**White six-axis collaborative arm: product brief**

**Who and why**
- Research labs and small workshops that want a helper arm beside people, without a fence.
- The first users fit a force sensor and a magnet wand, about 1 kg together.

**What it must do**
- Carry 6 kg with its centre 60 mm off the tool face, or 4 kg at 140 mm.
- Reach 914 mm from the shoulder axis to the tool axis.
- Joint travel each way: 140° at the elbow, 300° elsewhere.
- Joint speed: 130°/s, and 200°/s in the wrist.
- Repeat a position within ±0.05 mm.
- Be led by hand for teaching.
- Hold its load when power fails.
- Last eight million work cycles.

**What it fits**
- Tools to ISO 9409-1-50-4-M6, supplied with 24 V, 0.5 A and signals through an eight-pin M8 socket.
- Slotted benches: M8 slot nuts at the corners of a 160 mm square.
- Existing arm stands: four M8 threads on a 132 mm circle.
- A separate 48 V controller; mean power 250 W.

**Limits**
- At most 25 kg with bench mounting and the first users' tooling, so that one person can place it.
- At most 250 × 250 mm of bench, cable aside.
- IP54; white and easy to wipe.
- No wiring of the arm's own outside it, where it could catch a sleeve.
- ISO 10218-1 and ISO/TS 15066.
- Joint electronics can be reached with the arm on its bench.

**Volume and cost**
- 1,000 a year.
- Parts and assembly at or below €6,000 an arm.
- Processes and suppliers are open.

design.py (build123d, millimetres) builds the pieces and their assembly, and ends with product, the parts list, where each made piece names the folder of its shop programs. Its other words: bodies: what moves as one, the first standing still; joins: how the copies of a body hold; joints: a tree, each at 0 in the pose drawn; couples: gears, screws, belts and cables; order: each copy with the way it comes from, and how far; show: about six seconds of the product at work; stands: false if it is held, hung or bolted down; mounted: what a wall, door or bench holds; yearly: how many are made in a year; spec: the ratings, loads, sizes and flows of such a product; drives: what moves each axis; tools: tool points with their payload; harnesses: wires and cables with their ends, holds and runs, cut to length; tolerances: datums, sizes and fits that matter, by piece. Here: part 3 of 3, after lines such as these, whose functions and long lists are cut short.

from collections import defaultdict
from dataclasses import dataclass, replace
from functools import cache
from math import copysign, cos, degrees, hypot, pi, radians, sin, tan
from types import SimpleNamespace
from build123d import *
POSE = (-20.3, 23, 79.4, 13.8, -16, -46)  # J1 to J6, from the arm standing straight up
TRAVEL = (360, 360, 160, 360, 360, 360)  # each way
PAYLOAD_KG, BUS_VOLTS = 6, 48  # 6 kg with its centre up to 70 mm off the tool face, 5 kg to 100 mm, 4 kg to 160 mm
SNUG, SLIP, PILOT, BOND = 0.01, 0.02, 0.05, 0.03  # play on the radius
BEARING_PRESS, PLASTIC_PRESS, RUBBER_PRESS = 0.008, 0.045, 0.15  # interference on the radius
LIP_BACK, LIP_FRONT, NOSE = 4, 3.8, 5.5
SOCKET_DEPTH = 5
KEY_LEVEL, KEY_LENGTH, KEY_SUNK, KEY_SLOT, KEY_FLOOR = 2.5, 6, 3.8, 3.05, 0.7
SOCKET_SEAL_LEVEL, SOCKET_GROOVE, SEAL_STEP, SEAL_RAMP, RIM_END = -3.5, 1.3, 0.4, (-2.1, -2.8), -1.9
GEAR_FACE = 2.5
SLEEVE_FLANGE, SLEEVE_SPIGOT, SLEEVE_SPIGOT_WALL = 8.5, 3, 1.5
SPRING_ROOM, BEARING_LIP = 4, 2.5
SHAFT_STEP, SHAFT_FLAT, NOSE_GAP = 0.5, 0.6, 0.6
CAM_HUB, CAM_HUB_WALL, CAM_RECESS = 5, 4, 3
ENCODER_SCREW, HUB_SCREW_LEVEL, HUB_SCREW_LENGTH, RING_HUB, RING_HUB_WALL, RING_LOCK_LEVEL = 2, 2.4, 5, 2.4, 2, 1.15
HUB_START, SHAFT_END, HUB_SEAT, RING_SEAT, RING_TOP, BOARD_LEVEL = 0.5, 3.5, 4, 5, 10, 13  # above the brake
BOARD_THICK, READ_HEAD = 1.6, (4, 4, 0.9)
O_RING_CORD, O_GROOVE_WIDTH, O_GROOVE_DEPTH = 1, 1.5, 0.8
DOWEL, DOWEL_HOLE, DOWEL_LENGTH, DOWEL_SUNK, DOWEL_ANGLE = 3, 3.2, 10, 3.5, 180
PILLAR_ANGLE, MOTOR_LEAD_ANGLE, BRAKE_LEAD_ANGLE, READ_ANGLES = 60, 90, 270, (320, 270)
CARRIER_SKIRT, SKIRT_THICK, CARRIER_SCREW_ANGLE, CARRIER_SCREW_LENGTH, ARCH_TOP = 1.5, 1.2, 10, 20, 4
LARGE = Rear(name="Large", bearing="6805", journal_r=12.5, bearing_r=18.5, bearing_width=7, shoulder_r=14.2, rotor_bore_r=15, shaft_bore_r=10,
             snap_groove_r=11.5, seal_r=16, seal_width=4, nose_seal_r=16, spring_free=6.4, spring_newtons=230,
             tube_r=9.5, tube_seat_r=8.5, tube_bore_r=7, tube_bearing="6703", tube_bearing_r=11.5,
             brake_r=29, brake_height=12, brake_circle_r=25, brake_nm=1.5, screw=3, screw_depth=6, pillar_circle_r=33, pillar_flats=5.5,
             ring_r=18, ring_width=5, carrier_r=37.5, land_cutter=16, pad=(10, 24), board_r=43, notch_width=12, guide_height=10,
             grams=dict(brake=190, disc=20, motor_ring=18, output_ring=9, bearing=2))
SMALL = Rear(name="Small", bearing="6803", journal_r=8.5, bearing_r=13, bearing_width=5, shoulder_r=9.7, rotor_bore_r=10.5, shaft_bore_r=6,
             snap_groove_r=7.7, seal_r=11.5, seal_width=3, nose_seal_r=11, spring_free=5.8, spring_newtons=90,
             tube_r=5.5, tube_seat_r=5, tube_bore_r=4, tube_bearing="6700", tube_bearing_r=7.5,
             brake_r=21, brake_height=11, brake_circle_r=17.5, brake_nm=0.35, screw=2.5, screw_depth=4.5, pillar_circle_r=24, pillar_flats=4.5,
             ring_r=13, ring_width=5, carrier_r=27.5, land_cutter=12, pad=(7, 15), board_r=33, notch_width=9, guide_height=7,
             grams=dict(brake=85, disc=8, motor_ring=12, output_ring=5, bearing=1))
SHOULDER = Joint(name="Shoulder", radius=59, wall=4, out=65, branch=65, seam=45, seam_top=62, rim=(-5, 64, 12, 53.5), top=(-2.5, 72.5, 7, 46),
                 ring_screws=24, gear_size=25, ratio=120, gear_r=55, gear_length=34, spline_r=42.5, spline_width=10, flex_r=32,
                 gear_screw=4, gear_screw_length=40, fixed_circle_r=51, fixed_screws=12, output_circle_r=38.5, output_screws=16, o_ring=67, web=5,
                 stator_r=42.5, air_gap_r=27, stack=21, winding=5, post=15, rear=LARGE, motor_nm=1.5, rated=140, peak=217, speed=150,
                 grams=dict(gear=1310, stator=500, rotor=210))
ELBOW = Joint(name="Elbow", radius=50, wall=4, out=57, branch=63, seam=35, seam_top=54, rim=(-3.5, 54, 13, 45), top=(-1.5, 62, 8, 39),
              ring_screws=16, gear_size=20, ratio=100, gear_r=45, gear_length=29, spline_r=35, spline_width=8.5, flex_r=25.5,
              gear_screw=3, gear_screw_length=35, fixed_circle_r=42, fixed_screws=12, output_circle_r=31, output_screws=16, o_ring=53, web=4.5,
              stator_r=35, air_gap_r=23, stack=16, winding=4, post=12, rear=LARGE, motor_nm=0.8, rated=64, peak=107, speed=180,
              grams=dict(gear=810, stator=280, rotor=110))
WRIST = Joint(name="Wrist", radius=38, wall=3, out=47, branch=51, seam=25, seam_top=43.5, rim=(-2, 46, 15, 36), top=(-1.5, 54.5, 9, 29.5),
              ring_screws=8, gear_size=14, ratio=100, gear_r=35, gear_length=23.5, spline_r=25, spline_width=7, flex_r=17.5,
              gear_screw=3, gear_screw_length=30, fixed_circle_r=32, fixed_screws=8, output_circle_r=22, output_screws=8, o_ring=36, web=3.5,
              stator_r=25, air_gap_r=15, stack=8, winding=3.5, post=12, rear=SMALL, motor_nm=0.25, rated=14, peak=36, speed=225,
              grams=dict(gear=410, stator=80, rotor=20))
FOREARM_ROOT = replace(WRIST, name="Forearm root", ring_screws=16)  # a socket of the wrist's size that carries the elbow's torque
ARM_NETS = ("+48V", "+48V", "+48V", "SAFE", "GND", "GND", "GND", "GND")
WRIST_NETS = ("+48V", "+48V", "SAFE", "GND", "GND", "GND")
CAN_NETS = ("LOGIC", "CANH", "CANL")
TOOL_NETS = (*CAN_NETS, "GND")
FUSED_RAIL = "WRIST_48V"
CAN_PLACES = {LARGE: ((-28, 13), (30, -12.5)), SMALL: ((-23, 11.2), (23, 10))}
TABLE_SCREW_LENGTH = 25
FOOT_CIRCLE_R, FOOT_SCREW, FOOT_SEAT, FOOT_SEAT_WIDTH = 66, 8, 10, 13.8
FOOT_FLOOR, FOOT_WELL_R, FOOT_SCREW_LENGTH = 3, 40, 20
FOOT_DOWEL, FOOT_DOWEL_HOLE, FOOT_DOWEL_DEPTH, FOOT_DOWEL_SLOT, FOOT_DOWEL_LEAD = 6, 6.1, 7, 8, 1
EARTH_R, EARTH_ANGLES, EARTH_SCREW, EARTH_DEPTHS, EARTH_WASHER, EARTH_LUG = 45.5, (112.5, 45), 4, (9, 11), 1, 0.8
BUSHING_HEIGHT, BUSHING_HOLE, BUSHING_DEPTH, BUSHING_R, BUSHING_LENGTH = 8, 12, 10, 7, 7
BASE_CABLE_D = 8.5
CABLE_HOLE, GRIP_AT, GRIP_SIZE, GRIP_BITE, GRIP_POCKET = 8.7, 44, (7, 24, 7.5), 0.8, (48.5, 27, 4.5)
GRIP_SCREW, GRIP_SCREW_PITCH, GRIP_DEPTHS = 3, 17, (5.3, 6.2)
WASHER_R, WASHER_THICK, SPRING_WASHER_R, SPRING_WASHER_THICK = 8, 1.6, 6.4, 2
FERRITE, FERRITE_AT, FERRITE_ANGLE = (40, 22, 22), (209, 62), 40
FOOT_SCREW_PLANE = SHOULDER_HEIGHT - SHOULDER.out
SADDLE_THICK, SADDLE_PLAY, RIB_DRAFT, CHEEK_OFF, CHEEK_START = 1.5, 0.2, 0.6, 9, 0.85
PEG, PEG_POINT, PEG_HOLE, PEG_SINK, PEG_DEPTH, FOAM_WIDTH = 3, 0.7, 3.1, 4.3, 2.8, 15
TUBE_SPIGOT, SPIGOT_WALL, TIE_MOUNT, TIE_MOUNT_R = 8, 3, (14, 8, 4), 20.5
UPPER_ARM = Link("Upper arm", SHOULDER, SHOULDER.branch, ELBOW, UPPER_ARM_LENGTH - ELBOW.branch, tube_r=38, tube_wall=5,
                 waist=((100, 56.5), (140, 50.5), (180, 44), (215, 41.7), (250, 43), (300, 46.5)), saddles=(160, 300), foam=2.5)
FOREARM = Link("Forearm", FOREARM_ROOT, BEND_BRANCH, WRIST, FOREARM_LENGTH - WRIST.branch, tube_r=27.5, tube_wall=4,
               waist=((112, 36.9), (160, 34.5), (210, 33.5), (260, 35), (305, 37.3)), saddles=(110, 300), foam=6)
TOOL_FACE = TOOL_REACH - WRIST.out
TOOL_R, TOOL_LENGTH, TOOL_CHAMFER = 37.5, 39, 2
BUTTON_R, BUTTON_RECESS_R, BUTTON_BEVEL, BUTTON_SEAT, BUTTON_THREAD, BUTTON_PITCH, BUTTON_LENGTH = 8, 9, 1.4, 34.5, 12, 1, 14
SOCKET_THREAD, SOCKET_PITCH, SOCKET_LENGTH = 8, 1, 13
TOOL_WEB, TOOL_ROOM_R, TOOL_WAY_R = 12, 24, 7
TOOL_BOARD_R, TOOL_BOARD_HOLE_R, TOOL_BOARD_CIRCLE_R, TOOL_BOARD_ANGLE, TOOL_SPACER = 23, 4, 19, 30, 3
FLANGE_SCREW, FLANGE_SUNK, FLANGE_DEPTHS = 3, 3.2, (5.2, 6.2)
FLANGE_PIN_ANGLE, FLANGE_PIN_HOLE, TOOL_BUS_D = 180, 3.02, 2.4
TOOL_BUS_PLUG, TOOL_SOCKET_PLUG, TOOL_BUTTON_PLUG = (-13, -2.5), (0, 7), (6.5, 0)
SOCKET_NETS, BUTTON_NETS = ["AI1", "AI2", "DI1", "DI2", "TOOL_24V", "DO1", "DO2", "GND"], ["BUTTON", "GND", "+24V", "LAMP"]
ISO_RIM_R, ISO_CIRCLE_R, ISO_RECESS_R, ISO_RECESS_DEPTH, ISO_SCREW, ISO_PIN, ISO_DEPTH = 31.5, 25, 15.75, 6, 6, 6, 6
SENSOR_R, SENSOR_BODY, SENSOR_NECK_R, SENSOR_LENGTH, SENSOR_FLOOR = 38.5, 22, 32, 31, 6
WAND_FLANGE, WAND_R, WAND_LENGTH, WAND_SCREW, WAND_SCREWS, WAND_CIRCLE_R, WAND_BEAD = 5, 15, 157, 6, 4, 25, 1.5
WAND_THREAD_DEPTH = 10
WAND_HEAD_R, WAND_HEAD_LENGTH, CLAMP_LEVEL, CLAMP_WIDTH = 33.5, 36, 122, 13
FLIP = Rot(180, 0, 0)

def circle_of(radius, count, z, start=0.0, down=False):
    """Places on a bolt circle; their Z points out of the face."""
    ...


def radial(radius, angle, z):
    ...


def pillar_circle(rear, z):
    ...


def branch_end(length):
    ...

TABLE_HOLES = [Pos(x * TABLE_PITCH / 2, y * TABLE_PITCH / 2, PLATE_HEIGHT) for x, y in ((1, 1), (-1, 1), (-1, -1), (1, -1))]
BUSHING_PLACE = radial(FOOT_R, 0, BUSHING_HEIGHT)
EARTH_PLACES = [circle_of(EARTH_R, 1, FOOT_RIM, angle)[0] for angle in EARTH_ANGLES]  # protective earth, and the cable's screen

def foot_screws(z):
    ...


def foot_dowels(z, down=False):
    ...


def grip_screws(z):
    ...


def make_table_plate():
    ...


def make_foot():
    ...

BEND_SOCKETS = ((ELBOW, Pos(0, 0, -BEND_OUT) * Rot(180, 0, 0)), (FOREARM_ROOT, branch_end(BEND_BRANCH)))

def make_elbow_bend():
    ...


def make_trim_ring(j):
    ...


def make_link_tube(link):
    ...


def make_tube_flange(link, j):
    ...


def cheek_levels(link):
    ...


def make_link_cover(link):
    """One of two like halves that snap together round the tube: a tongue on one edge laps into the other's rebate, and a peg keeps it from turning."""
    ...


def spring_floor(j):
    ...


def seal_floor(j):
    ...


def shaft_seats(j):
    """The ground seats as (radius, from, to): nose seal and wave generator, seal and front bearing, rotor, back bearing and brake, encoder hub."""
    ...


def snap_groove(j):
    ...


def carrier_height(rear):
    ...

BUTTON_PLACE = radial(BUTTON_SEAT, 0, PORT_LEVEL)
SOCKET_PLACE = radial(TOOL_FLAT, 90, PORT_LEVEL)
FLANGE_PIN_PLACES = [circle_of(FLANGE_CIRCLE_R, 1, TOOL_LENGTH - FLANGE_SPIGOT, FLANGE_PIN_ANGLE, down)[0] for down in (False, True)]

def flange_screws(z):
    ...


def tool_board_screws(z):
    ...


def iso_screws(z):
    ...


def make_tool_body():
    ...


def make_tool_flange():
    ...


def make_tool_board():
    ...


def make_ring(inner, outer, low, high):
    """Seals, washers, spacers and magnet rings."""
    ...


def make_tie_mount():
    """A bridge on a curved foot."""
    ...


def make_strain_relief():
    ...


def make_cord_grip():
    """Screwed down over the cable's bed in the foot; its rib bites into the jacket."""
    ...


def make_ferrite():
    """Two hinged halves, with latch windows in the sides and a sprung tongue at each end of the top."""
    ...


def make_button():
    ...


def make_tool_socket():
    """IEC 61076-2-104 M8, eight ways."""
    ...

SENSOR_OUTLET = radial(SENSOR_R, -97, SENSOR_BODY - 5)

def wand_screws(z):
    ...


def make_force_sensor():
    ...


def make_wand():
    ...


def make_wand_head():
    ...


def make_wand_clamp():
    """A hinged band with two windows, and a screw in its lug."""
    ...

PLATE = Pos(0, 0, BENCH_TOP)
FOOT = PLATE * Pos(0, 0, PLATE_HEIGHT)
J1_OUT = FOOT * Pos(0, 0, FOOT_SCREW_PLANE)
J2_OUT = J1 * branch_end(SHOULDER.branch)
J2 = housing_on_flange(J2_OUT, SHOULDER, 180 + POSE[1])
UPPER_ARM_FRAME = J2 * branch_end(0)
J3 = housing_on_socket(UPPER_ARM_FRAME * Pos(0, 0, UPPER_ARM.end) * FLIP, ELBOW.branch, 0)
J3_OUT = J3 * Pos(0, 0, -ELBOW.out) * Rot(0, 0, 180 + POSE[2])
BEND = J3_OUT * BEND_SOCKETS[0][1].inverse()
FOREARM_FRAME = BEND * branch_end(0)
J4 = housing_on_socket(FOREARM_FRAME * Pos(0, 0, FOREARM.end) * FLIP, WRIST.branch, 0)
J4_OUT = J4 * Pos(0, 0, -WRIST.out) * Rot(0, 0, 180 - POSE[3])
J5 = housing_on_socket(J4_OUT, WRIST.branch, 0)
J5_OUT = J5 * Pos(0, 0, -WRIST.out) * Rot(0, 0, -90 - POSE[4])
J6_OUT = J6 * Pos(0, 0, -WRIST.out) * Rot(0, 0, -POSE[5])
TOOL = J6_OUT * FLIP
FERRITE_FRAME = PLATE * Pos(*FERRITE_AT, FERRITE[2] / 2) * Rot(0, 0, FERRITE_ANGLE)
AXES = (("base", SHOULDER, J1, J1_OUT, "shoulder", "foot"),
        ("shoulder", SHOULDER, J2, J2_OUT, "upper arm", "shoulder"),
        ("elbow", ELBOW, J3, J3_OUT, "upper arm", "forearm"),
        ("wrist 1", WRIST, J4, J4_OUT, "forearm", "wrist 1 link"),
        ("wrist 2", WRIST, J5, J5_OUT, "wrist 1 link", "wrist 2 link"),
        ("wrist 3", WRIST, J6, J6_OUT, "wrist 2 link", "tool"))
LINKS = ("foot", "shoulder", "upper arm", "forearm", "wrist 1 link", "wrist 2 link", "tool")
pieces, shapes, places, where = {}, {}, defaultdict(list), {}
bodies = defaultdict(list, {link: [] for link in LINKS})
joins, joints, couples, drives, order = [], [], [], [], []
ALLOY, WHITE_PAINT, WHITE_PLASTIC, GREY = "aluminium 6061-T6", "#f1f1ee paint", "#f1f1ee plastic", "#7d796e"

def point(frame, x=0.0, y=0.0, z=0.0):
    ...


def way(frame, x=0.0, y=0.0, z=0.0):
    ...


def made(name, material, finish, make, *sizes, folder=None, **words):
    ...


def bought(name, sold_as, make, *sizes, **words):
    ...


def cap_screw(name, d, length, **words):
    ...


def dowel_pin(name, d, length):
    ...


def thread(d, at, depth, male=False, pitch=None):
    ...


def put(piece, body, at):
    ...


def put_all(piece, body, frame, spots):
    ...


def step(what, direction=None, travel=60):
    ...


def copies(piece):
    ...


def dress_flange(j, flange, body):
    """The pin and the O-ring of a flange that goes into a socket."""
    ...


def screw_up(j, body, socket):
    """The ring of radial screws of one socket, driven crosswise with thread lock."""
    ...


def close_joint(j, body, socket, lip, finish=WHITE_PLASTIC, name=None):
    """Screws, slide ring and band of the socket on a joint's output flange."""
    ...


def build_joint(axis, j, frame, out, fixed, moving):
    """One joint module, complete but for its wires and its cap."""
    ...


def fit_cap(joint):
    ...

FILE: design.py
def build_link_tube(link, body, frame):
    """The tube is TIG butt welded to the necks of its two flanges, through the whole wall and into the spigots (filler 5356, ISO 10042 level B).
    Their rims and faces are then machined in one fixture. Peak torque gives 11 MPa in the upper arm's weld and 13 in the forearm's; FAT 25 bears 14.6 for ten million cycles."""
    # The beads that fill the grooves are not drawn
    tube = put(made(f"{link.name} tube", ALLOY, "aluminium", make_link_tube, link), body, frame)
    ends = ((link.first, frame * Pos(0, 0, link.start)), (link.last, frame * Pos(0, 0, link.end) * FLIP))
    flanges = [put(made(f"{j.name} tube flange", ALLOY, "aluminium", make_tube_flange, link, j), body, at) for j, at in ends]
    mount = bought("Tie mount", "bonded cable tie mount 14 x 8", make_tie_mount, material="PA6", finish="white plastic")
    mounts = [put(mount, body, at * radial(link.tube_r - link.tube_wall - SPIGOT_WALL, 180, NOSE) * FLIP) for _, at in ends]
    joins.extend([*([flange, tube, "weld"] for flange in flanges), *([mount, flange, "glue"] for mount, flange in zip(mounts, flanges))])
    order.append({"group": f"{body} tube", "steps": [step(tube), *(step(copy, way(at, z=-1)) for copy, (_, at) in zip(flanges + mounts, ends * 2)),
                                                     *(each for flange, (j, _) in zip(flanges, ends) for each in dress_flange(j, flange, body))]})
    return tube, ends, mounts


def fit_link(link, body, frame, next_joint):
    """The trim rings hang on the tube while both ends are screwed up; the covers then keep them on their seats, and unclip to free a joint."""
    tube, ends, mounts = build_link_tube(link, body, frame)
    sizes = [WRIST if j is FOREARM_ROOT else j for j, _ in ends]
    rings = [put(made(f"{j.name} trim ring", ALLOY, "chrome", make_trim_ring, j), body, at) for j, (_, at) in zip(sizes, ends)]
    covers = put_all(made(f"{link.name} cover", "PC-ABS", WHITE_PLASTIC, make_link_cover, link), body, frame, circle_of(0, 2, 0))
    # The foam presses the halves outward against their hooks, so that they sit without play.
    foam = put(bought(f"{link.name} cover foam", f"self-adhesive foam tape {FOAM_WIDTH} x {link.foam:g}", make_ring, link.tube_r, link.tube_r + link.foam, -FOAM_WIDTH, 0,
                      material="foam", finish="black rubber"), body, frame * Pos(0, 0, cheek_levels(link)[1] - CHEEK_OFF))
    joins.extend([[covers[1], covers[0], "snap"], [foam, tube, "glue"]])
    first, last = ([{**each, "aside": {ring: way(at, z=20)}} for each in screw_up(j, body, at)] for ring, (j, at) in zip(rings, ends))
    order.extend([step(rings[0], way(frame, z=1)), step(f"@{body} tube", way(frame, z=1)), *first,
                  {"group": f"{body} end", "steps": [step(f"@{next_joint} joint"), step(rings[1], way(frame, z=-1))]},
                  step(f"@{body} end", way(frame, z=1)), *last, {"put": [foam], "in_place": "wound"},
                  *(step(cover, way(where[cover], y=1), 70) for cover in covers)])
    return mounts


def build_base():
    up, bore = [0, 0, 1], FOOT_SCREW / 2 + 0.2
    washer = bought("Washer", f"ISO7089 M{FOOT_SCREW}", make_ring, bore, WASHER_R, 0, WASHER_THICK)
    spring = bought("Spring washer", f"spring lock washer DIN 7980 for M{FOOT_SCREW}", make_ring, bore, SPRING_WASHER_R, 0, SPRING_WASHER_THICK,
                    material="spring steel", finish="zinc steel")
    table_screw, foot_screw = (cap_screw(name, FOOT_SCREW, length, finish="zinc steel")
                               for name, length in (("Table screw", TABLE_SCREW_LENGTH), ("Foot screw", FOOT_SCREW_LENGTH)))
    plate = put(made("Table plate", ALLOY, "aluminium", make_table_plate), "foot", PLATE)
    on_table = [put_all(piece, "foot", PLATE * Pos(0, 0, z), TABLE_HOLES) for piece, z in ((washer, 0), (spring, WASHER_THICK), (table_screw, WASHER_THICK + SPRING_WASHER_THICK))]
    dowels = put_all(dowel_pin("Foot dowel", FOOT_DOWEL, 12), "foot", FOOT, foot_dowels(-FOOT_DOWEL_DEPTH))
    foot = put(made("Foot", ALLOY, "aluminium", make_foot), "foot", FOOT)
    on_foot = [put_all(piece, "foot", FOOT, foot_screws(FOOT_SEAT + z)) for piece, z in ((spring, 0), (foot_screw, SPRING_WASHER_THICK))]
    bushing = put(bought("Strain relief", f"strain relief bushing for {BASE_CABLE_D:g} mm cable", make_strain_relief, material="rubber", finish="black rubber"),
                  "foot", FOOT * BUSHING_PLACE)
    grip = put(bought("Cord grip", f"cable clamp saddle for {BASE_CABLE_D:g} mm cable", make_cord_grip, material="zinc", finish="zinc steel"), "foot", FOOT * Pos(0, 0, BUSHING_HEIGHT))
    grip_locks = put_all(cap_screw("Cord grip screw, thread lock", GRIP_SCREW, 12), "foot", where[grip], grip_screws(GRIP_SIZE[2]))
    toothed = put_all(bought("Earth washer", f"serrated lock washer DIN 6798 A for M{EARTH_SCREW}", make_ring, EARTH_SCREW / 2 + 0.15, EARTH_SCREW, 0, EARTH_WASHER,
                             material="spring steel", finish="zinc steel"), "foot", FOOT, EARTH_PLACES)
    earth = put_all(cap_screw("Earth screw", EARTH_SCREW, 8), "foot", FOOT * Pos(0, 0, EARTH_WASHER + EARTH_LUG), EARTH_PLACES)
    ferrite = put(bought("Ferrite clamp", "clip-on ferrite core for 9 mm cable", make_ferrite, material="PA6", finish="#dcdcd2 plastic", grams=45), "foot", FERRITE_FRAME)
    joins.extend([[bushing, foot, "press"], *([dowel, plate, "press"] for dowel in dowels)])
    order.extend([step(plate), *(step(what, up) for what in (dowels, *on_table, foot, *on_foot, ferrite)), step(bushing, [1, 0, 0]),
                  *(step(what, up) for what in (toothed, earth, grip, grip_locks))])
    return SimpleNamespace(mounted=[plate, *on_table[-1]], foot=foot, bushing=bushing, grip=grip, earth=earth, ferrite=ferrite)


def fit_tool_end():
    front = way(TOOL, z=1)
    body = put(made("Tool body", ALLOY, "aluminium", make_tool_body), "tool", TOOL)
    spacers = put_all(bought("Tool board spacer", "brass spacer 5 x 2.7 x 3", make_ring, 1.35, 2.5, 0, TOOL_SPACER, material="brass", finish="brass"),
                      "tool", TOOL, tool_board_screws(TOOL_WEB))
    board = put(made("Tool board", "FR4", "green plastic", make_tool_board), "tool", TOOL * Pos(0, 0, TOOL_WEB + TOOL_SPACER))
    board_screws = put_all(cap_screw("Tool board screw, thread lock", SMALL.screw, 10), "tool", where[board], tool_board_screws(BOARD_THICK))
    button = put(bought("Hand-guiding button", "sealed push button M12, stainless, blue ring lamp", make_button, material="stainless steel", finish="stainless steel", grams=9,
                        threads=[thread(BUTTON_THREAD, Location(), BUTTON_LENGTH, True, BUTTON_PITCH)]), "tool", TOOL * BUTTON_PLACE)
    lamp = put(bought("Button lamp ring", "sealed push button M12, stainless, blue ring lamp", make_ring, 2.6, 5.2, 1, 2, material="PC", finish="#1f8cff plastic", grams=0.1),
               "tool", TOOL * BUTTON_PLACE)
    socket = put(bought("Tool socket", "M8 8-pin panel socket with leads, 24 V", make_tool_socket, material="brass", finish="chrome", grams=6,
                        threads=[thread(SOCKET_THREAD, Location(), SOCKET_LENGTH, True, SOCKET_PITCH)]), "tool", TOOL * SOCKET_PLACE)
    # The flange is bedded in flange sealant, and button and socket come with their own seals; none of these is drawn
    flange = put(made("Tool flange", "aluminium 7075-T6", "aluminium", make_tool_flange), "tool", TOOL)
    screws = put_all(cap_screw("Tool flange screw, thread lock", FLANGE_SCREW, 12), "tool", TOOL, flange_screws(TOOL_FACE - FLANGE_SUNK))
    pin = put(dowel_pin("Socket pin", DOWEL, KEY_LENGTH), "tool", TOOL * FLANGE_PIN_PLACES[0] * Pos(0, 0, -KEY_SUNK))
    grip = put(bought("Tool bus grip", f"slit rubber cable grip for a {2 * TOOL_WAY_R:g} mm bore", make_ring, TOOL_BUS_D / 2, TOOL_WAY_R + RUBBER_PRESS, TOOL_WEB - 4, TOOL_WEB,
                      material="rubber", finish="black rubber"), "tool", TOOL)
    joins.extend([[pin, body, "press"], [grip, body, "press"]])
    order.extend([{"group": "tool end", "steps": [step(body), step(pin, front), step(grip, front), step(spacers, front), step(board, front), step(board_screws, front),
                                                  step([button, lamp], way(TOOL, x=1)), step(socket, way(TOOL, y=1))]},
                  step("@tool end", front), *close_joint(WRIST, "tool", J6_OUT, body, "#a9a7a2 plastic", "Tool"), step(flange, front), step(screws, front)])
    return SimpleNamespace(grip=grip, board=board, button=button, socket=socket, flange=flange)


def fit_wand():
    front, face = way(TOOL, z=1), TOOL * Pos(0, 0, TOOL_FACE)
    end = face * Pos(0, 0, SENSOR_LENGTH)
    screw = cap_screw("Wand screw", ISO_SCREW, 12, finish="stainless steel")
    sensor = put(bought("Force sensor", "six-axis force sensor, 77 mm", make_force_sensor, material="aluminium", finish="aluminium", grams=280,
                        threads=[thread(WAND_SCREW, spot, WAND_THREAD_DEPTH) for spot in wand_screws(SENSOR_LENGTH)]), "tool", face)
    wand = put(bought("Wand", "flanged laboratory wand, 30 mm", make_wand, material="stainless steel", finish="stainless steel", grams=320, prop=True), "tool", end)
    clamp = put(bought("Wand clamp", "tube clamp 30 mm", make_wand_clamp, material="PA6", finish="black plastic", grams=12, prop=True), "tool",
                end * Pos(0, 0, CLAMP_LEVEL) * Rot(0, 0, -90))
    head = put(bought("Wand head", "cased steering magnet", make_wand_head, material="PA12", finish="#e8e6dc plastic", grams=300, prop=True), "tool", end * Pos(0, 0, WAND_LENGTH))
    washers = put_all(bought("Wand washer", f"ISO7089 M{WAND_SCREW}", make_ring, WAND_SCREW / 2 + 0.2, WAND_SCREW, 0, WASHER_THICK, finish="stainless steel"),
                      "tool", end, wand_screws(WAND_FLANGE))
    flange_bolts = put_all(cap_screw("Wand flange screw", WAND_SCREW, 16, finish="stainless steel"), "tool", end, wand_screws(WAND_FLANGE + WASHER_THICK))
    joins.extend([[clamp, wand, "clamp"], [head, wand, "press"]])
    order.extend([step(sensor, front), step(put_all(screw, "tool", face, iso_screws(SENSOR_FLOOR)), front), step(wand, front, 20),
                  step(washers, front, 200), step(flange_bolts, front, 200), step(clamp, front), step(head, front, 20)])
    return sensor


# The controller is a cabinet of its own and is left out.
base = build_base()
modules = [build_joint(*axis) for axis in AXES]
# J2 is screwed to J1 on the bench, where a driver reaches all round it.
order.extend([{"group": "shoulder pair", "steps": [step("@base joint"), step("@shoulder joint", way(J2, z=1)), *close_joint(SHOULDER, "shoulder", J2_OUT, modules[0].housing)]},
              step("@shoulder pair", [0, 0, 1]), *close_joint(SHOULDER, "foot", J1_OUT, base.foot)])
upper_arm_ties = fit_link(UPPER_ARM, "upper arm", UPPER_ARM_FRAME, "elbow")
elbow_bend = put(made("Elbow bend", "aluminium A356", WHITE_PAINT, make_elbow_bend), "forearm", BEND)
order.extend([step(elbow_bend, way(J3, z=-1)), *close_joint(ELBOW, "forearm", J3_OUT, elbow_bend)])
forearm_ties = fit_link(FOREARM, "forearm", FOREARM_FRAME, "wrist 1")
order.extend([step("@wrist 2 joint", way(J4, z=-1)), *close_joint(WRIST, "wrist 1 link", J4_OUT, modules[4].housing),
              step("@wrist 3 joint", way(J5, z=-1)), *close_joint(WRIST, "wrist 2 link", J5_OUT, modules[5].housing)])
tool = fit_tool_end()
for module in modules:
    fit_cap(module)
sensor = fit_wand()

# Each axis points toward its cap; the angle as drawn is taken off its range.
AS_DRAWN = (POSE[0], POSE[1], POSE[2], -POSE[3], -POSE[4], -POSE[5])
joints[:0] = [{"name": module.axis, "type": "hinge", "on": on, "moves": moves, "at": point(module.frame), "axis": way(module.frame, z=1),
               "range": [round(-travel - angle, 1), round(travel - angle, 1)]}
              for module, on, moves, travel, angle in zip(modules, LINKS, LINKS[1:], TRAVEL, AS_DRAWN)]

# ================================================================ wiring
# Two harnesses run from board to board: the power bus (+48V, SAFE, GND) in a braid, and the twisted CAN bus, which takes LOGIC with it.
# So wherever the wires move, the braid parts SAFE from the one line that stays live through a stop.
#   +48V   motor bridges only: 5.2 A mean, 12 A lasting, 20 A for two seconds, behind a 12 A breaker and the stop contactor. The braking chopper
#          (54 V) is on the arm's side of that contactor. Three wires as far as the elbow; there a 5 A fuse feeds the wrist's two.
#   SAFE   48 V, 0.9 A, behind a 2 A fuse and two force-guided relays in series. It is the only supply of every gate driver and brake coil,
#          and has no link to +48V in the arm, so motors that generate can't keep it up.
#   LOGIC  48 V, 0.5 A, behind a 1 A fuse. It stays on through a stop, and for a second after the mains fail: the encoders go on counting turns,
#          and the tool keeps its grip. Each drive and the controller store the count at power-down, and it is checked at the next start.
#   PE and the base cable's screen each end on a screw of their own in the foot.
# Stop (category 1): the pendant's two-channel button starts a ramp; at standstill, or after 0.5 s at the latest, both relays and the contactor open.
#   Without SAFE each brake coil empties into its 33 V clamp and the springs set the brake, whatever a processor or a transistor does.
#   HOLD keeps the gate drivers alive for 0.15 s more, so the motors brake until the brakes hold, at a power loss too; then no bridge can switch.
#   Each drive reads SAFE and its brake line back, and both channels are tested before each start.
# Rescue: the controller's hold-to-run key gives SAFE with the contactor open, and one brake at a time is lifted from the pendant.
# Rails made on the boards
#   COIL   SAFE behind a 0.5 A fuse: brake.                      HOLD      COIL through a diode into 22 uF; it makes GATE_12V, 10 mA, for the gate drivers.
#   VIN    LOGIC behind a 0.5 A fuse: step-down converter.       +12V and +3V3, 0.15 A: controller, CAN and read heads.
#   +24V   on the tool board, 1 A: its logic and the lamp.       TOOL_24V  from +24V through a switched electronic fuse, 0.6 A, with a soft start.
# Loads
#   Motors    three MOSFET half bridges on the joint's own board, plug J3, motor leads. Rated and peak phase current: base and shoulder
#             10 and 15.5 A, elbow 5.5 and 9.2 A (MR30 plug, 15 A and 30 A for seconds); wrist 1.5 and 3.9 A (VH plug, 10 A).
#   Brakes    a low-side switch and the clamp on that board, plug J4, brake leads: 0.17 A, in the wrist 0.1 A.
#   Sensors   two read heads on risers under that board, on its SPI bus; a thermistor at the bridge, and the winding's on plug J5.
#   Button, lamp and tool socket: plugs J3 and J2 of the tool board. The force sensor has its own cable to the user's computer.
BUS_COLOURS = {"+48V": "red", "GND": "black", "SAFE": "orange", "LOGIC": "violet", "CANH": "yellow", "CANL": "green", "PE": "green-yellow", "SCREEN": "grey"}
LINE_AMPS = {"SAFE": 0.9, "LOGIC": 0.5, "CANH": 0.05, "CANL": 0.05}
ARM_AMPS, WRIST_AMPS = 12, 5
# A joint's twist gathers between grommet and bell mouth. A full turn gives 2860 degrees a metre in the shoulder's 126 mm, where AWG22 bears 2990,
# and 3870 in the wrist's 93 mm, where AWG26 bears 3950.
ARM_GAUGE, FINE_GAUGE = 22, 26
CORE_MM2 = {"AWG16": 1.35, "AWG20": 0.53, "AWG22": 0.34, "AWG26": 0.14}
MOTOR_LEADS = {SHOULDER: ("AWG16 PTFE", 10), ELBOW: ("AWG18 PTFE", 5.5), WRIST: ("AWG22 PTFE", 1.5)}
BRAKE_AMPS = {LARGE: 0.17, SMALL: 0.1}
LOOP_RISE = {LARGE: 10, SMALL: 8}  # of the wires over the bell mouth
# Free lengths
MOTOR_LEAD, BRAKE_LEAD, THERMISTOR_LEAD = {SHOULDER: 50, ELBOW: 52, WRIST: 47}, 31, 47
BASE_CABLE, EARTH_LEADS = (70, 173, 33, 8), (85, 36)
TOOL_BUS, BUTTON_LEAD, SOCKET_LEAD, SENSOR_CABLE = (136, 37), 17, 18, 108


@dataclass(eq=False)
class Bus:
    """Plugs toward cable tube and branch, its height on the cap post, its side on the tie mounts, and its free lengths."""
    name: str
    cover: str
    plugs: tuple
    level: float
    side: int
    tube_tail: dict
    branch_tail: dict
    base: float
    shoulder: float
    upper_arm: tuple
    forearm: tuple
    wrist: tuple


POWER = Bus("power", "braid", ("J1", "J2"), level=5.5, side=1, tube_tail={LARGE: 25, SMALL: 16}, branch_tail={LARGE: 24, SMALL: 21},
            base=342, shoulder=219, upper_arm=(44, 284, 76), forearm=(278, 274, 62), wrist=(161, 162))
CAN = Bus("CAN", "twisted", ("J6", "J7"), level=9.5, side=-1, tube_tail={LARGE: 66, SMALL: 52}, branch_tail={LARGE: 36, SMALL: 34},
          base=312, shoulder=219, upper_arm=(47, 284, 86), forearm=(275, 274, 75), wrist=(159, 166))


def plug_on(board, ref, **words):
    return {"board": board, "ref": ref, **words}


def lead_from(copy, at):
    return {"on": copy, "by": "lead", "at": point(at), "out": way(at, z=1)}


def in_notch(joint, angle=0, aside=0):
    return point(joint.frame * Rot(0, 0, angle), joint.size.rear.board_r - 1.5, aside, joint.size.board)


def tie_on(mount, aside, lift=2.2):
    return {"tie": mount, "at": point(where[mount], 0, aside, TIE_MOUNT[2] + lift), "along": way(where[mount], x=1)}

def tube_end(bus, joint, hand=1, **words):
    """From the plug to a tie on a cap post, in a loop over the board, and down the bell mouth and the cable tube. The two buses lie side by side there; hand swaps them."""
    j, rear = joint.size, joint.size.rear
    post, reach = joint.frame * Rot(0, 0, -PILLAR_ANGLE) * Pos(0, 0, j.board_top), rear.pillar_circle_r - rear.pillar_flats / 2 - 2.2
    top, mouth = rear.guide_height + LOOP_RISE[rear], -j.board_top - j.out - SOCKET_DEPTH
    loop = (0.7, 0.45, top - 2), (0.3, 0.3, top), (0, 0, rear.guide_height), (0, 0, mouth / 2), (0, 0, mouth)
    across = [point(joint.frame, x * rear.board_r, y * rear.board_r, j.board_top + z) for x, y, z in ((-0.55, 0.1, 13), (-0.2, -0.3, 10)) if bus is CAN]
    return SimpleNamespace(plug=plug_on(joint.board, bus.plugs[0], **words), tail=[bus.tube_tail[rear], *across],
                           hold={"tie": joint.posts[-1], "at": point(post, reach, 0, bus.level), "along": way(post, 0, 0.8, 0.6)},
                           way=[point(post, x * reach + hand * bus.side, y * reach - hand * bus.side, z) for x, y, z in loop])


def branch_way(bus, joint, **words):
    """From the plug down the board's notch to a tie on the carrier, and past the motor into the branch."""
    j = joint.size
    aside = -bus.side * copysign(2, CAN_PLACES[j.rear][1][1])
    return SimpleNamespace(plug=plug_on(joint.board, bus.plugs[1], **words), tail=[bus.branch_tail[j.rear], in_notch(joint, 0, aside)], hold=tie_on(joint.mount, aside, 1.7),
                           way=[point(joint.frame, j.sleeve_r + 6, aside, j.sleeve_back)])


def bus_wires(nets, amps=LINE_AMPS["LOGIC"]):
    """Fine-stranded wires; those of one pole share its current."""
    return [[net, f"in.{pin}", f"out.{pin}", f"AWG{ARM_GAUGE if nets is ARM_NETS and net not in LINE_AMPS else FINE_GAUGE} PTFE flex {BUS_COLOURS[net]}",
             LINE_AMPS.get(net, round(amps / nets.count(net), 1))] for pin, net in enumerate(nets, 1)]


def covered(bus, *via):
    return {"via": list(via), "cover": bus.cover}


def tail(bus, *via):
    """The braid ends at the last tie; the twist goes on to the plug."""
    return covered(bus, *via) if bus is CAN else list(via)


def bus_section(bus, name, wires, laid, joined, source, target, length):
    """Threaded through a joint as its two sides are joined, and tied on both, so that no twist or pull reaches a crimp."""
    return {"name": f"{name} {bus.name} bus", "after": laid, "wires": wires, "ends": {"in": {**source.plug, "after": joined}, "out": target.plug},
            "holds": {"near": {**source.hold, "after": joined}, "far": target.hold},
            "runs": [tail(bus, "in", *source.tail, "near"), tail(bus, "out", *target.tail, "far"), covered(bus, "near", length, *source.way, *target.way[::-1], "far")]}


def link_bus(bus, name, wires, source, target, mounts, lengths, *bend):
    """Tied into the link's tube before that is fitted."""
    joined = f"@{name} end"
    return {"name": f"{name} {bus.name} bus", "after": mounts[1], "wires": wires, "ends": {"in": {**source.plug, "after": joined}, "out": {**target.plug, "after": joined}},
            "holds": {"near": {**source.hold, "after": joined}, "first": tie_on(mounts[0], 2 * bus.side), "last": tie_on(mounts[1], -2 * bus.side)},
            "runs": [tail(bus, "in", *source.tail, "near"), covered(bus, "near", lengths[0], *source.way, *bend, "first", lengths[1], "last"),
                     tail(bus, "out", lengths[2], *target.tail[1:], *target.way, "last")]}


def joint_leads(joint):
    j, rear, (size, amps) = joint.size, joint.size.rear, MOTOR_LEADS[joint.size]
    winding, thermistor = (joint.frame * spot for spot in circle_of(j.lead_r, 2, j.stack_back + j.winding, MOTOR_LEAD_ANGLE))
    coil = joint.frame * radial(rear.brake_r, BRAKE_LEAD_ANGLE, j.brake_back - 4) * Pos(0, -2, 0)
    return [{"name": f"{joint.axis} motor leads", "after": joint.posts[-1], "ends": {"motor": lead_from(joint.stator, winding), "drive": plug_on(joint.board, "J3", fitted_in_place=True)},
             "runs": [["motor", MOTOR_LEAD[j], in_notch(joint, MOTOR_LEAD_ANGLE), "drive"]],
             "wires": [[f"MOTOR_{phase}", f"motor.{pin}", f"drive.{pin}", f"{size} {colour}", amps]
                       for pin, (phase, colour) in enumerate(zip("UVW", ("red", "white", "black")), 1)]},
            {"name": f"{joint.axis} brake leads", "after": joint.posts[-1], "ends": {"brake": lead_from(joint.coil, coil), "drive": plug_on(joint.board, "J4")},
             "runs": [["brake", BRAKE_LEAD, in_notch(joint, BRAKE_LEAD_ANGLE, -2), "drive"]],
             "wires": [[net, f"brake.{pin}", f"drive.{pin}", "AWG26 PTFE blue", BRAKE_AMPS[rear]] for pin, net in enumerate(("COIL", "BRAKE"), 1)]},
            {"name": f"{joint.axis} thermistor leads", "after": joint.posts[-1],
             "ends": {"winding": lead_from(joint.stator, thermistor * Pos(0, 2, 0)), "drive": plug_on(joint.board, "J5")},
             "runs": [["winding", THERMISTOR_LEAD, in_notch(joint, BRAKE_LEAD_ANGLE, 2), "drive"]],
             "wires": [[net, f"winding.{pin}", f"drive.{pin}", "AWG28 PTFE white", 0.001] for pin, net in enumerate(("T_WINDING", "GND"), 1)]}]


def base_cable():
    """The jacket is clamped in the foot. The cores make half a turn there before they rise into J1, and so have length to twist in."""
    # The cable is captive and goes on to the controller; it is drawn to just past its ferrite
    ends = {"controller": {"by": "open", "at": point(FERRITE_FRAME, FERRITE[0] / 2 + BASE_CABLE[0]), "out": way(FERRITE_FRAME, -1)},
            "cores": {"by": "strip", "at": point(FOOT, FOOT_WELL_R - 4, 0, BUSHING_HEIGHT), "along": [-1, 0, 0]}}
    holds = {"ferrite": {"by": base.ferrite, "at": point(FERRITE_FRAME, FERRITE[0] / 2), "along": way(FERRITE_FRAME, -1)},
             "bushing": {"by": base.bushing, "at": point(where[base.bushing], z=3), "along": [-1, 0, 0]},
             "grip": {"by": base.grip, "at": point(where[base.grip], GRIP_AT), "along": [-1, 0, 0], "after": base.grip}}
    runs, wires, cores = [["controller", BASE_CABLE[0], "ferrite", BASE_CABLE[1], "bushing", BASE_CABLE[2], "grip", BASE_CABLE[3], "cores"]], [], []

    def core(net, to, wire, amps):
        pin = str(len(cores) + 1)
        cores.append([net, pin, pin, f"{BUS_COLOURS[net]} {CORE_MM2[wire.split()[0]]} mm2", amps])
        wires.append([net, f"cores.{pin}", to, wire, amps])

    for bus, nets, inward in ((POWER, ARM_NETS, 0), (CAN, CAN_NETS, 5)):
        end, post = tube_end(bus, modules[0], fitted_in_place=True, after="@shoulder pair"), f"{bus.name} post"
        ends[bus.name], holds[post] = end.plug, {**end.hold, "after": "@shoulder pair"}
        loop = [point(FOOT * Rot(0, 0, angle), radius - inward, 0, BUSHING_HEIGHT) for angle, radius in ((-45, 24), (-95, 30), (-140, 34), (-180, 28), (-210, 13))]
        runs += [covered(bus, "cores", bus.base, *loop, *end.way[::-1], post), tail(bus, bus.name, *end.tail, post)]
        for pin, (net, _, _, wire, amps) in enumerate(bus_wires(nets, ARM_AMPS), 1):
            core(net, f"{bus.name}.{pin}", wire, amps)
    for (net, gauge), screw, place, length in zip((("PE", 16), ("SCREEN", 20)), base.earth, EARTH_PLACES, EARTH_LEADS):
        lug = FOOT * place * Pos(0, 0, EARTH_WASHER)
        ends[net] = {"on": screw, "by": f"ring M{EARTH_SCREW}", "at": point(lug), "out": way(lug, -1), "row": [0, 0, 1]}
        runs.append(["cores", length, net])
        core(net, f"{net}.1", f"AWG{gauge} PTFE flex {BUS_COLOURS[net]}", 0.05)
    return {"name": "base cable", "after": base.earth[-1], "ends": ends, "holds": holds, "runs": runs, "wires": wires,
            "cables": [{"kind": f"{len(cores)}x0.34 screened PUR robot cable, PTFE cores, CAN cores twisted, with drain wire", "d": BASE_CABLE_D,
                        "from": "controller", "to": "cores", "cores": cores}]}


def tool_leads(name, copy, back, ref, nets, length):
    colours = ("white", "brown", "green", "yellow", "grey", "pink", "blue", "red")
    return {"name": f"{name} leads", "after": tool.socket, "ends": {"part": lead_from(copy, TOOL * back * FLIP), "board": plug_on(tool.board, ref, fitted_in_place=True)},
            "runs": [["part", length, "board"]],
            "wires": [[net, f"part.{pin}", f"board.{pin}", f"AWG28 PTFE {colour}", 0.6 if net in ("TOOL_24V", "GND") else 0.1] for pin, (net, colour) in enumerate(zip(nets, colours), 1)]}


def sensor_cable():
    # Drawn to the end of its first loop; the user drapes the rest over the wrist
    outlet = where[sensor] * SENSOR_OUTLET * Pos(0, 8, 2) * Rot(-90, 0, 0)
    return {"name": "force sensor cable", "ends": {"sensor": lead_from(sensor, outlet), "away": {"by": "open", "body": "tool", "at": point(TOOL, 0, -64, 26), "out": way(TOOL, 0, -0.2, 1)}},
            "runs": [["sensor", SENSOR_CABLE, point(TOOL, 18, -52, 75), point(TOOL, 1, -70, 57), "away"]],
            "cables": [{"kind": "4x0.14 sensor cable", "d": 4.5, "from": "sensor", "to": "away", "amps": 0.2}]}


def arm_bus(bus, arm, wrist):
    """The plugs pass the large cable tubes. In the wrist the crimped wires are threaded first, and the housing goes on afterwards."""
    j1, j2, j3, j4, j5, j6 = modules
    fused = [[f"{FUSED_RAIL}>{net}" if net == "+48V" else net, *rest] for net, *rest in wrist]
    return [bus_section(bus, "shoulder", arm, "@shoulder joint", "@shoulder joint", branch_way(bus, j1), tube_end(bus, j2), bus.shoulder),
            link_bus(bus, "upper arm", arm, branch_way(bus, j2), branch_way(bus, j3), upper_arm_ties, bus.upper_arm),
            link_bus(bus, "forearm", fused, tube_end(bus, j3), branch_way(bus, j4), forearm_ties, bus.forearm, point(BEND, 12, 2 * bus.side, -8)),
            bus_section(bus, "wrist 1", wrist, j5.posts[-1], "@wrist 2 joint", tube_end(bus, j4, hand=-1, fitted_in_place=True), branch_way(bus, j5), bus.wrist[0]),
            bus_section(bus, "wrist 2", wrist, j6.posts[-1], "@wrist 3 joint", tube_end(bus, j5, fitted_in_place=True), branch_way(bus, j6), bus.wrist[1])]


def tool_bus():
    """The power bus ends at J6, so this last length of the CAN bus has a GND wire of its own."""
    board = where[tool.board]
    tool_end = SimpleNamespace(plug=plug_on(tool.board, "J1", fitted_in_place=True), tail=[TOOL_BUS[1], point(board, TOOL_BUS_PLUG[0] / 2, -1, 17.5), point(board, z=8)],
                               hold={"by": tool.grip, "at": point(TOOL, z=TOOL_WEB - 2), "along": way(TOOL, z=1)}, way=[])
    return bus_section(CAN, "tool", bus_wires(TOOL_NETS), tool.socket, "@tool end", tube_end(CAN, modules[-1], fitted_in_place=True), tool_end, TOOL_BUS[0])


harnesses = [base_cable(), *arm_bus(CAN, bus_wires(CAN_NETS), bus_wires(CAN_NETS)), tool_bus(),
             *arm_bus(POWER, bus_wires(ARM_NETS, ARM_AMPS), bus_wires(WRIST_NETS, WRIST_AMPS)), *(leads for module in modules for leads in joint_leads(module)),
             tool_leads("button", tool.button, BUTTON_PLACE * Pos(0, 0, -BUTTON_LENGTH), "J3", BUTTON_NETS, BUTTON_LEAD),
             tool_leads("tool socket", tool.socket, SOCKET_PLACE * Pos(0, 0, -SOCKET_LENGTH), "J2", SOCKET_NETS, SOCKET_LEAD), sensor_cable()]


# ================================================================ close tolerances
def fit(band, radius, level):
    return {"at": point(Rot(0, 0, 135), radius, 0, level), "size": band, "ra": 0.8}


def face(radius, level, within=0.03):
    return {"at": point(Rot(0, 0, 45), radius, 0, level), "place": within}


def socket_fits(j, at):
    return [{"at": point(at, 0, radius, level), "size": band, "ra": 1.6} for band, radius, level in (("H7", j.socket_r, NOSE - 2), ("H8", j.socket_seal_r, SOCKET_SEAL_LEVEL))]


def rim_fits(j):
    return [fit("js6", j.socket_r - SNUG, NOSE - 2), fit("h9", j.socket_seal_r - PILOT, RIM_END - 0.5), fit("h9", j.socket_seal_r - O_GROOVE_DEPTH, SOCKET_SEAL_LEVEL)]


def joint_fits(j):
    """The seats that centre gear, motor and bearings, and the faces that set the spring's room and the motor encoder's gap."""
    rear, pilot, register = j.rear, j.gear_back + j.web / 2, j.sleeve_face - SLEEVE_SPIGOT / 2
    return {"housing": [fit("H7", j.gear_r, j.gear_back - 3), fit("H7", j.sleeve_r, pilot), fit("h9", j.track_r, j.mouth + 1), *socket_fits(j, branch_end(j.branch))],
            "motor sleeve": [fit("JS6", rear.bearing_r, j.end_wall + 3), fit("H7", j.stator_r, j.stack_back - 2), fit("js6", j.stator_r + SLEEVE_SPIGOT_WALL - SNUG, register),
                             fit("h7", rear.carrier_r - SKIRT_THICK - SNUG, j.sleeve_back - 1), face(j.sleeve_r + 1, j.sleeve_face),
                             face(rear.bearing_r - 1, j.sleeve_back - BEARING_LIP), face(rear.brake_r, j.sleeve_back)],
            "bearing plate": [fit("js6", j.sleeve_r - SNUG, pilot), fit("H7", j.stator_r + SLEEVE_SPIGOT_WALL, register), fit("H6", rear.bearing_r, j.plate_back - 3),
                              fit("H8", rear.seal_r, seal_floor(j) + 1), face(j.sleeve_r + 1, j.sleeve_face), face(rear.bearing_r - 0.5, spring_floor(j))],
            "motor shaft": [*(fit("js5", r, high - 1) for r, _, high in shaft_seats(j)), face(rear.journal_r + 0.6, j.plate_back), face(rear.journal_r + 0.6, j.end_wall),
                            face(rear.shaft_bore_r + 0.6, j.brake_back + SHAFT_END), face(rear.snap_groove_r + 0.15, snap_groove(j)[0]),
                            face(rear.journal_r - 0.35, j.gear_face + j.spline_width + CAM_HUB)],
            "output flange": [*rim_fits(j), fit("H7", j.spline_r, GEAR_FACE + 1), fit("H8", rear.nose_seal_r, GEAR_FACE - 2), fit("H7", rear.tube_seat_r, 1 - SOCKET_DEPTH)],
            "cable tube": [fit("h7", rear.tube_seat_r - SLIP, 2 - j.out - SOCKET_DEPTH), fit("js6", rear.tube_seat_r - SNUG, j.brake_back + RING_TOP)]}


def rear_fits(rear):
    return {"encoder hub": [fit("H6", rear.journal_r - SHAFT_STEP, HUB_SCREW_LEVEL), fit("JS6", rear.tube_bearing_r - BEARING_PRESS, RING_SEAT + 1),
                            fit("h7", rear.ring_r - BOND, RING_SEAT + 1), face(rear.tube_bearing_r + 0.2, SHAFT_END), face(rear.ring_r + 1, RING_SEAT)],
            "board carrier": [fit("H7", rear.carrier_r - SKIRT_THICK, -0.6), face(rear.pillar_circle_r, 0),
                              {"at": point(pillar_circle(rear, carrier_height(rear))[0], -3), "place": 0.03}]}


close_features = {
    **{f"{j.name} {piece}": features for j in (SHOULDER, ELBOW, WRIST) for piece, features in joint_fits(j).items()},
    **{f"{rear.name} {piece}": features for rear in (LARGE, SMALL) for piece, features in rear_fits(rear).items()},
    **{f"{j.name} tube flange": rim_fits(j) for j in (SHOULDER, ELBOW, FOREARM_ROOT, WRIST)},
    "Foot": socket_fits(SHOULDER, Pos(0, 0, FOOT_SCREW_PLANE)),
    "Elbow bend": [each for j, at in BEND_SOCKETS for each in socket_fits(j, at)],
    "Tool body": [*socket_fits(WRIST, FLIP), fit("H7", ISO_RIM_R, TOOL_LENGTH - 2)],
    # ISO 9409-1: the rim lies within 63 h8, the recess is 31.5 H7 and the pin hole 6 H7
    "Tool flange": [fit("js7", ISO_RIM_R - SNUG, TOOL_LENGTH), fit("H7", ISO_RECESS_R, TOOL_FACE - 3), {"at": [ISO_CIRCLE_R, 0, TOOL_FACE - 3], "size": "H7"}]}
tolerances = {piece: {"general": "ISO 2768-mK", "features": features} for piece, features in close_features.items()}

if __name__ == "__main__":
    assembly = Compound(children=[
        *copies("Washer"),  # Washer
        *copies("Spring washer"),  # Spring washer
        *copies("Table screw"),  # Table screw
        *copies("Foot screw"),  # Foot screw
        *copies("Table plate"),  # Table plate
        *copies("Foot dowel"),  # Foot dowel
        *copies("Foot"),  # Foot
        *copies("Strain relief"),  # Strain relief
        *copies("Cord grip"),  # Cord grip
        *copies("Cord grip screw, thread lock"),  # Cord grip screw, thread lock
        *copies("Earth washer"),  # Earth washer
        *copies("Earth screw"),  # Earth screw
        *copies("Ferrite clamp"),  # Ferrite clamp
        *copies("Shoulder housing"),  # Shoulder housing
        *copies("Shoulder flexspline"),  # Shoulder flexspline
        *copies("Shoulder wave generator"),  # Shoulder wave generator
        *copies("Shoulder circular spline"),  # Shoulder circular spline
        *copies("Shoulder crossed roller outer ring"),  # Shoulder crossed roller outer ring
        *copies("Shoulder crossed roller inner ring"),  # Shoulder crossed roller inner ring
        *copies("Shoulder motor sleeve"),  # Shoulder motor sleeve
        *copies("Shoulder bearing plate"),  # Shoulder bearing plate
        *copies("Bearing plate screw, thread lock"),  # Bearing plate screw, thread lock
        *copies("Shoulder motor shaft"),  # Shoulder motor shaft
        *copies("Large encoder hub"),  # Large encoder hub
        *copies("Encoder hub set screw, thread lock"),  # Encoder hub set screw, thread lock
        *copies("Wave generator key"),  # Wave generator key
        *copies("Large snap ring"),  # Large snap ring
        *copies("Small snap ring"),  # Small snap ring
        *copies("Shoulder motor stator"),  # Shoulder motor stator
        *copies("Shoulder motor rotor"),  # Shoulder motor rotor
        *copies("Bearing 6805 inner ring"),  # Bearing 6805 inner ring
        *copies("Bearing 6805 outer ring"),  # Bearing 6805 outer ring
        *copies("Large wave spring"),  # Large wave spring
        *copies("Large shaft seal"),  # Large shaft seal
        *copies("Large brake"),  # Large brake
        *copies("Large brake disc"),  # Large brake disc
        *copies("Large brake screw, thread lock"),  # Large brake screw, thread lock
        *copies("Large motor encoder ring"),  # Large motor encoder ring
        *copies("Sleeve dowel"),  # Sleeve dowel
        *copies("Large board carrier"),  # Large board carrier
        *copies("Board pin"),  # Board pin
        *copies("Large thermal pad"),  # Large thermal pad
        *copies("Large carrier tie mount"),  # Large carrier tie mount
        *copies("Large carrier screw, thread lock"),  # Large carrier screw, thread lock
        *copies("Shoulder gear screw, thread lock"),  # Shoulder gear screw, thread lock
        *copies("Shoulder output flange"),  # Shoulder output flange
        *copies("Shoulder O-ring"),  # Shoulder O-ring
        *copies("Large nose seal"),  # Large nose seal
        *copies("Output screw M4, thread lock"),  # Output screw M4, thread lock
        *copies("Shoulder cable tube"),  # Shoulder cable tube
        *copies("Bearing 6703 inner ring"),  # Bearing 6703 inner ring
        *copies("Bearing 6703 outer ring"),  # Bearing 6703 outer ring
        *copies("Large output encoder ring"),  # Large output encoder ring
        *copies("Encoder ring set screw, thread lock"),  # Encoder ring set screw, thread lock
        *copies("Large grommet"),  # Large grommet
        *copies("Large drive board"),  # Large drive board
        *copies("Large cable guide"),  # Large cable guide
        *copies("Encoder riser"),  # Encoder riser
        *copies("Encoder read head"),  # Encoder read head
        *copies("Shoulder cap post"),  # Shoulder cap post
        *copies("Socket pin"),  # Socket pin
        *copies("Shoulder socket O-ring"),  # Shoulder socket O-ring
        *copies("Elbow housing"),  # Elbow housing
        *copies("Elbow flexspline"),  # Elbow flexspline
        *copies("Elbow wave generator"),  # Elbow wave generator
        *copies("Elbow circular spline"),  # Elbow circular spline
        *copies("Elbow crossed roller outer ring"),  # Elbow crossed roller outer ring
        *copies("Elbow crossed roller inner ring"),  # Elbow crossed roller inner ring
        *copies("Elbow motor sleeve"),  # Elbow motor sleeve
        *copies("Elbow bearing plate"),  # Elbow bearing plate
        *copies("Elbow motor shaft"),  # Elbow motor shaft
        *copies("Elbow motor stator"),  # Elbow motor stator
        *copies("Elbow motor rotor"),  # Elbow motor rotor
        *copies("Elbow gear screw, thread lock"),  # Elbow gear screw, thread lock
        *copies("Elbow output flange"),  # Elbow output flange
        *copies("Elbow O-ring"),  # Elbow O-ring
        *copies("Output screw M3, thread lock"),  # Output screw M3, thread lock
        *copies("Elbow cable tube"),  # Elbow cable tube
        *copies("Elbow drive board"),  # Elbow drive board
        *copies("Elbow cap post"),  # Elbow cap post
        *copies("Elbow socket O-ring"),  # Elbow socket O-ring
        *copies("Wrist housing"),  # Wrist housing
        *copies("Wrist flexspline"),  # Wrist flexspline
        *copies("Wrist wave generator"),  # Wrist wave generator
        *copies("Wrist circular spline"),  # Wrist circular spline
        *copies("Wrist crossed roller outer ring"),  # Wrist crossed roller outer ring
        *copies("Wrist crossed roller inner ring"),  # Wrist crossed roller inner ring
        *copies("Wrist motor sleeve"),  # Wrist motor sleeve
        *copies("Wrist bearing plate"),  # Wrist bearing plate
        *copies("Wrist motor shaft"),  # Wrist motor shaft
        *copies("Small encoder hub"),  # Small encoder hub
        *copies("Wrist motor stator"),  # Wrist motor stator
        *copies("Wrist motor rotor"),  # Wrist motor rotor
        *copies("Bearing 6803 inner ring"),  # Bearing 6803 inner ring
        *copies("Bearing 6803 outer ring"),  # Bearing 6803 outer ring
        *copies("Small wave spring"),  # Small wave spring
        *copies("Small shaft seal"),  # Small shaft seal
        *copies("Small brake"),  # Small brake
        *copies("Small brake disc"),  # Small brake disc
        *copies("Small brake screw, thread lock"),  # Small brake screw, thread lock
        *copies("Small motor encoder ring"),  # Small motor encoder ring
        *copies("Small board carrier"),  # Small board carrier
        *copies("Small thermal pad"),  # Small thermal pad
        *copies("Small carrier tie mount"),  # Small carrier tie mount
        *copies("Small carrier screw, thread lock"),  # Small carrier screw, thread lock
        *copies("Wrist gear screw, thread lock"),  # Wrist gear screw, thread lock
        *copies("Wrist output flange"),  # Wrist output flange
        *copies("Wrist O-ring"),  # Wrist O-ring
        *copies("Small nose seal"),  # Small nose seal
        *copies("Wrist cable tube"),  # Wrist cable tube
        *copies("Bearing 6700 inner ring"),  # Bearing 6700 inner ring
        *copies("Bearing 6700 outer ring"),  # Bearing 6700 outer ring
        *copies("Small output encoder ring"),  # Small output encoder ring
        *copies("Small grommet"),  # Small grommet
        *copies("Small drive board"),  # Small drive board
        *copies("Small cable guide"),  # Small cable guide
        *copies("Wrist cap post"),  # Wrist cap post
        *copies("Wrist socket O-ring"),  # Wrist socket O-ring
        *copies("Shoulder slide ring"),  # Shoulder slide ring
        *copies("Shoulder joint band"),  # Shoulder joint band
        *copies("Ring screw, thread lock"),  # Ring screw, thread lock
        *copies("Upper arm tube"),  # Upper arm tube
        *copies("Shoulder tube flange"),  # Shoulder tube flange
        *copies("Elbow tube flange"),  # Elbow tube flange
        *copies("Tie mount"),  # Tie mount
        *copies("Shoulder trim ring"),  # Shoulder trim ring
        *copies("Elbow trim ring"),  # Elbow trim ring
        *copies("Upper arm cover"),  # Upper arm cover
        *copies("Upper arm cover foam"),  # Upper arm cover foam
        *copies("Elbow bend"),  # Elbow bend
        *copies("Elbow slide ring"),  # Elbow slide ring
        *copies("Elbow joint band"),  # Elbow joint band
        *copies("Forearm tube"),  # Forearm tube
        *copies("Forearm root tube flange"),  # Forearm root tube flange
        *copies("Wrist tube flange"),  # Wrist tube flange
        *copies("Wrist trim ring"),  # Wrist trim ring
        *copies("Forearm cover"),  # Forearm cover
        *copies("Forearm cover foam"),  # Forearm cover foam
        *copies("Wrist slide ring"),  # Wrist slide ring
        *copies("Wrist joint band"),  # Wrist joint band
        *copies("Tool body"),  # Tool body
        *copies("Tool board spacer"),  # Tool board spacer
        *copies("Tool board"),  # Tool board
        *copies("Tool board screw, thread lock"),  # Tool board screw, thread lock
        *copies("Hand-guiding button"),  # Hand-guiding button
        *copies("Button lamp ring"),  # Button lamp ring
        *copies("Tool socket"),  # Tool socket
        *copies("Tool flange"),  # Tool flange
        *copies("Tool flange screw, thread lock"),  # Tool flange screw, thread lock
        *copies("Tool bus grip"),  # Tool bus grip
        *copies("Tool slide ring"),  # Tool slide ring
        *copies("Shoulder cap"),  # Shoulder cap
        *copies("Shoulder cap gasket"),  # Shoulder cap gasket
        *copies("Shoulder cap crown"),  # Shoulder cap crown
        *copies("Shoulder cap lid"),  # Shoulder cap lid
        *copies("Large cap screw, nylon patch"),  # Large cap screw, nylon patch
        *copies("Elbow cap"),  # Elbow cap
        *copies("Elbow cap gasket"),  # Elbow cap gasket
        *copies("Elbow cap crown"),  # Elbow cap crown
        *copies("Elbow cap lid"),  # Elbow cap lid
        *copies("Wrist cap"),  # Wrist cap
        *copies("Wrist cap gasket"),  # Wrist cap gasket
        *copies("Wrist cap crown"),  # Wrist cap crown
        *copies("Wrist cap lid"),  # Wrist cap lid
        *copies("Small cap screw, nylon patch"),  # Small cap screw, nylon patch
        *copies("Wand screw"),  # Wand screw
        *copies("Wand washer"),  # Wand washer
        *copies("Wand flange screw"),  # Wand flange screw
        *copies("Force sensor"),  # Force sensor
        *copies("Wand"),  # Wand
        *copies("Wand clamp"),  # Wand clamp
        *copies("Wand head"),  # Wand head
    ])

product = {
    "name": "Six-axis collaborative robot arm",
    "yearly": 1000,
    "pieces": pieces,
    "bodies": dict(bodies),
    "joins": joins,
    "joints": joints,
    "couples": couples,
    "drives": drives,
    "tools": [{"on": tool.flange, "at": point(TOOL, z=TOOL_FACE), "payload_kg": PAYLOAD_KG}],
    "harnesses": harnesses,
    "order": order,
    "tolerances": tolerances,
    "stands": False,
    "mounted": base.mounted,
    "show": [{"move": {"shoulder": -25, "elbow": -20, "wrist 1": -30}, "seconds": 1.2},
             {"move": {"base": 70, "elbow": 20, "wrist 2": 50, "wrist 3": 180}, "seconds": 1.4},
             {"move": {"shoulder": 15, "elbow": -22, "wrist 1": -18, "wrist 2": -16, "wrist 3": -190}, "seconds": 1.8},
             {"move": {"base": 0, "shoulder": 0, "elbow": 0, "wrist 1": 0, "wrist 2": 0, "wrist 3": 0}, "seconds": 1.6}],
    "spec": {"grams": 19650, "volts": BUS_VOLTS, "watts": 250, "ip": 54, "mates": [[tool.flange, f"PCD {2 * ISO_CIRCLE_R}"], [base.foot, f"PCD {2 * FOOT_CIRCLE_R}"]]},
}
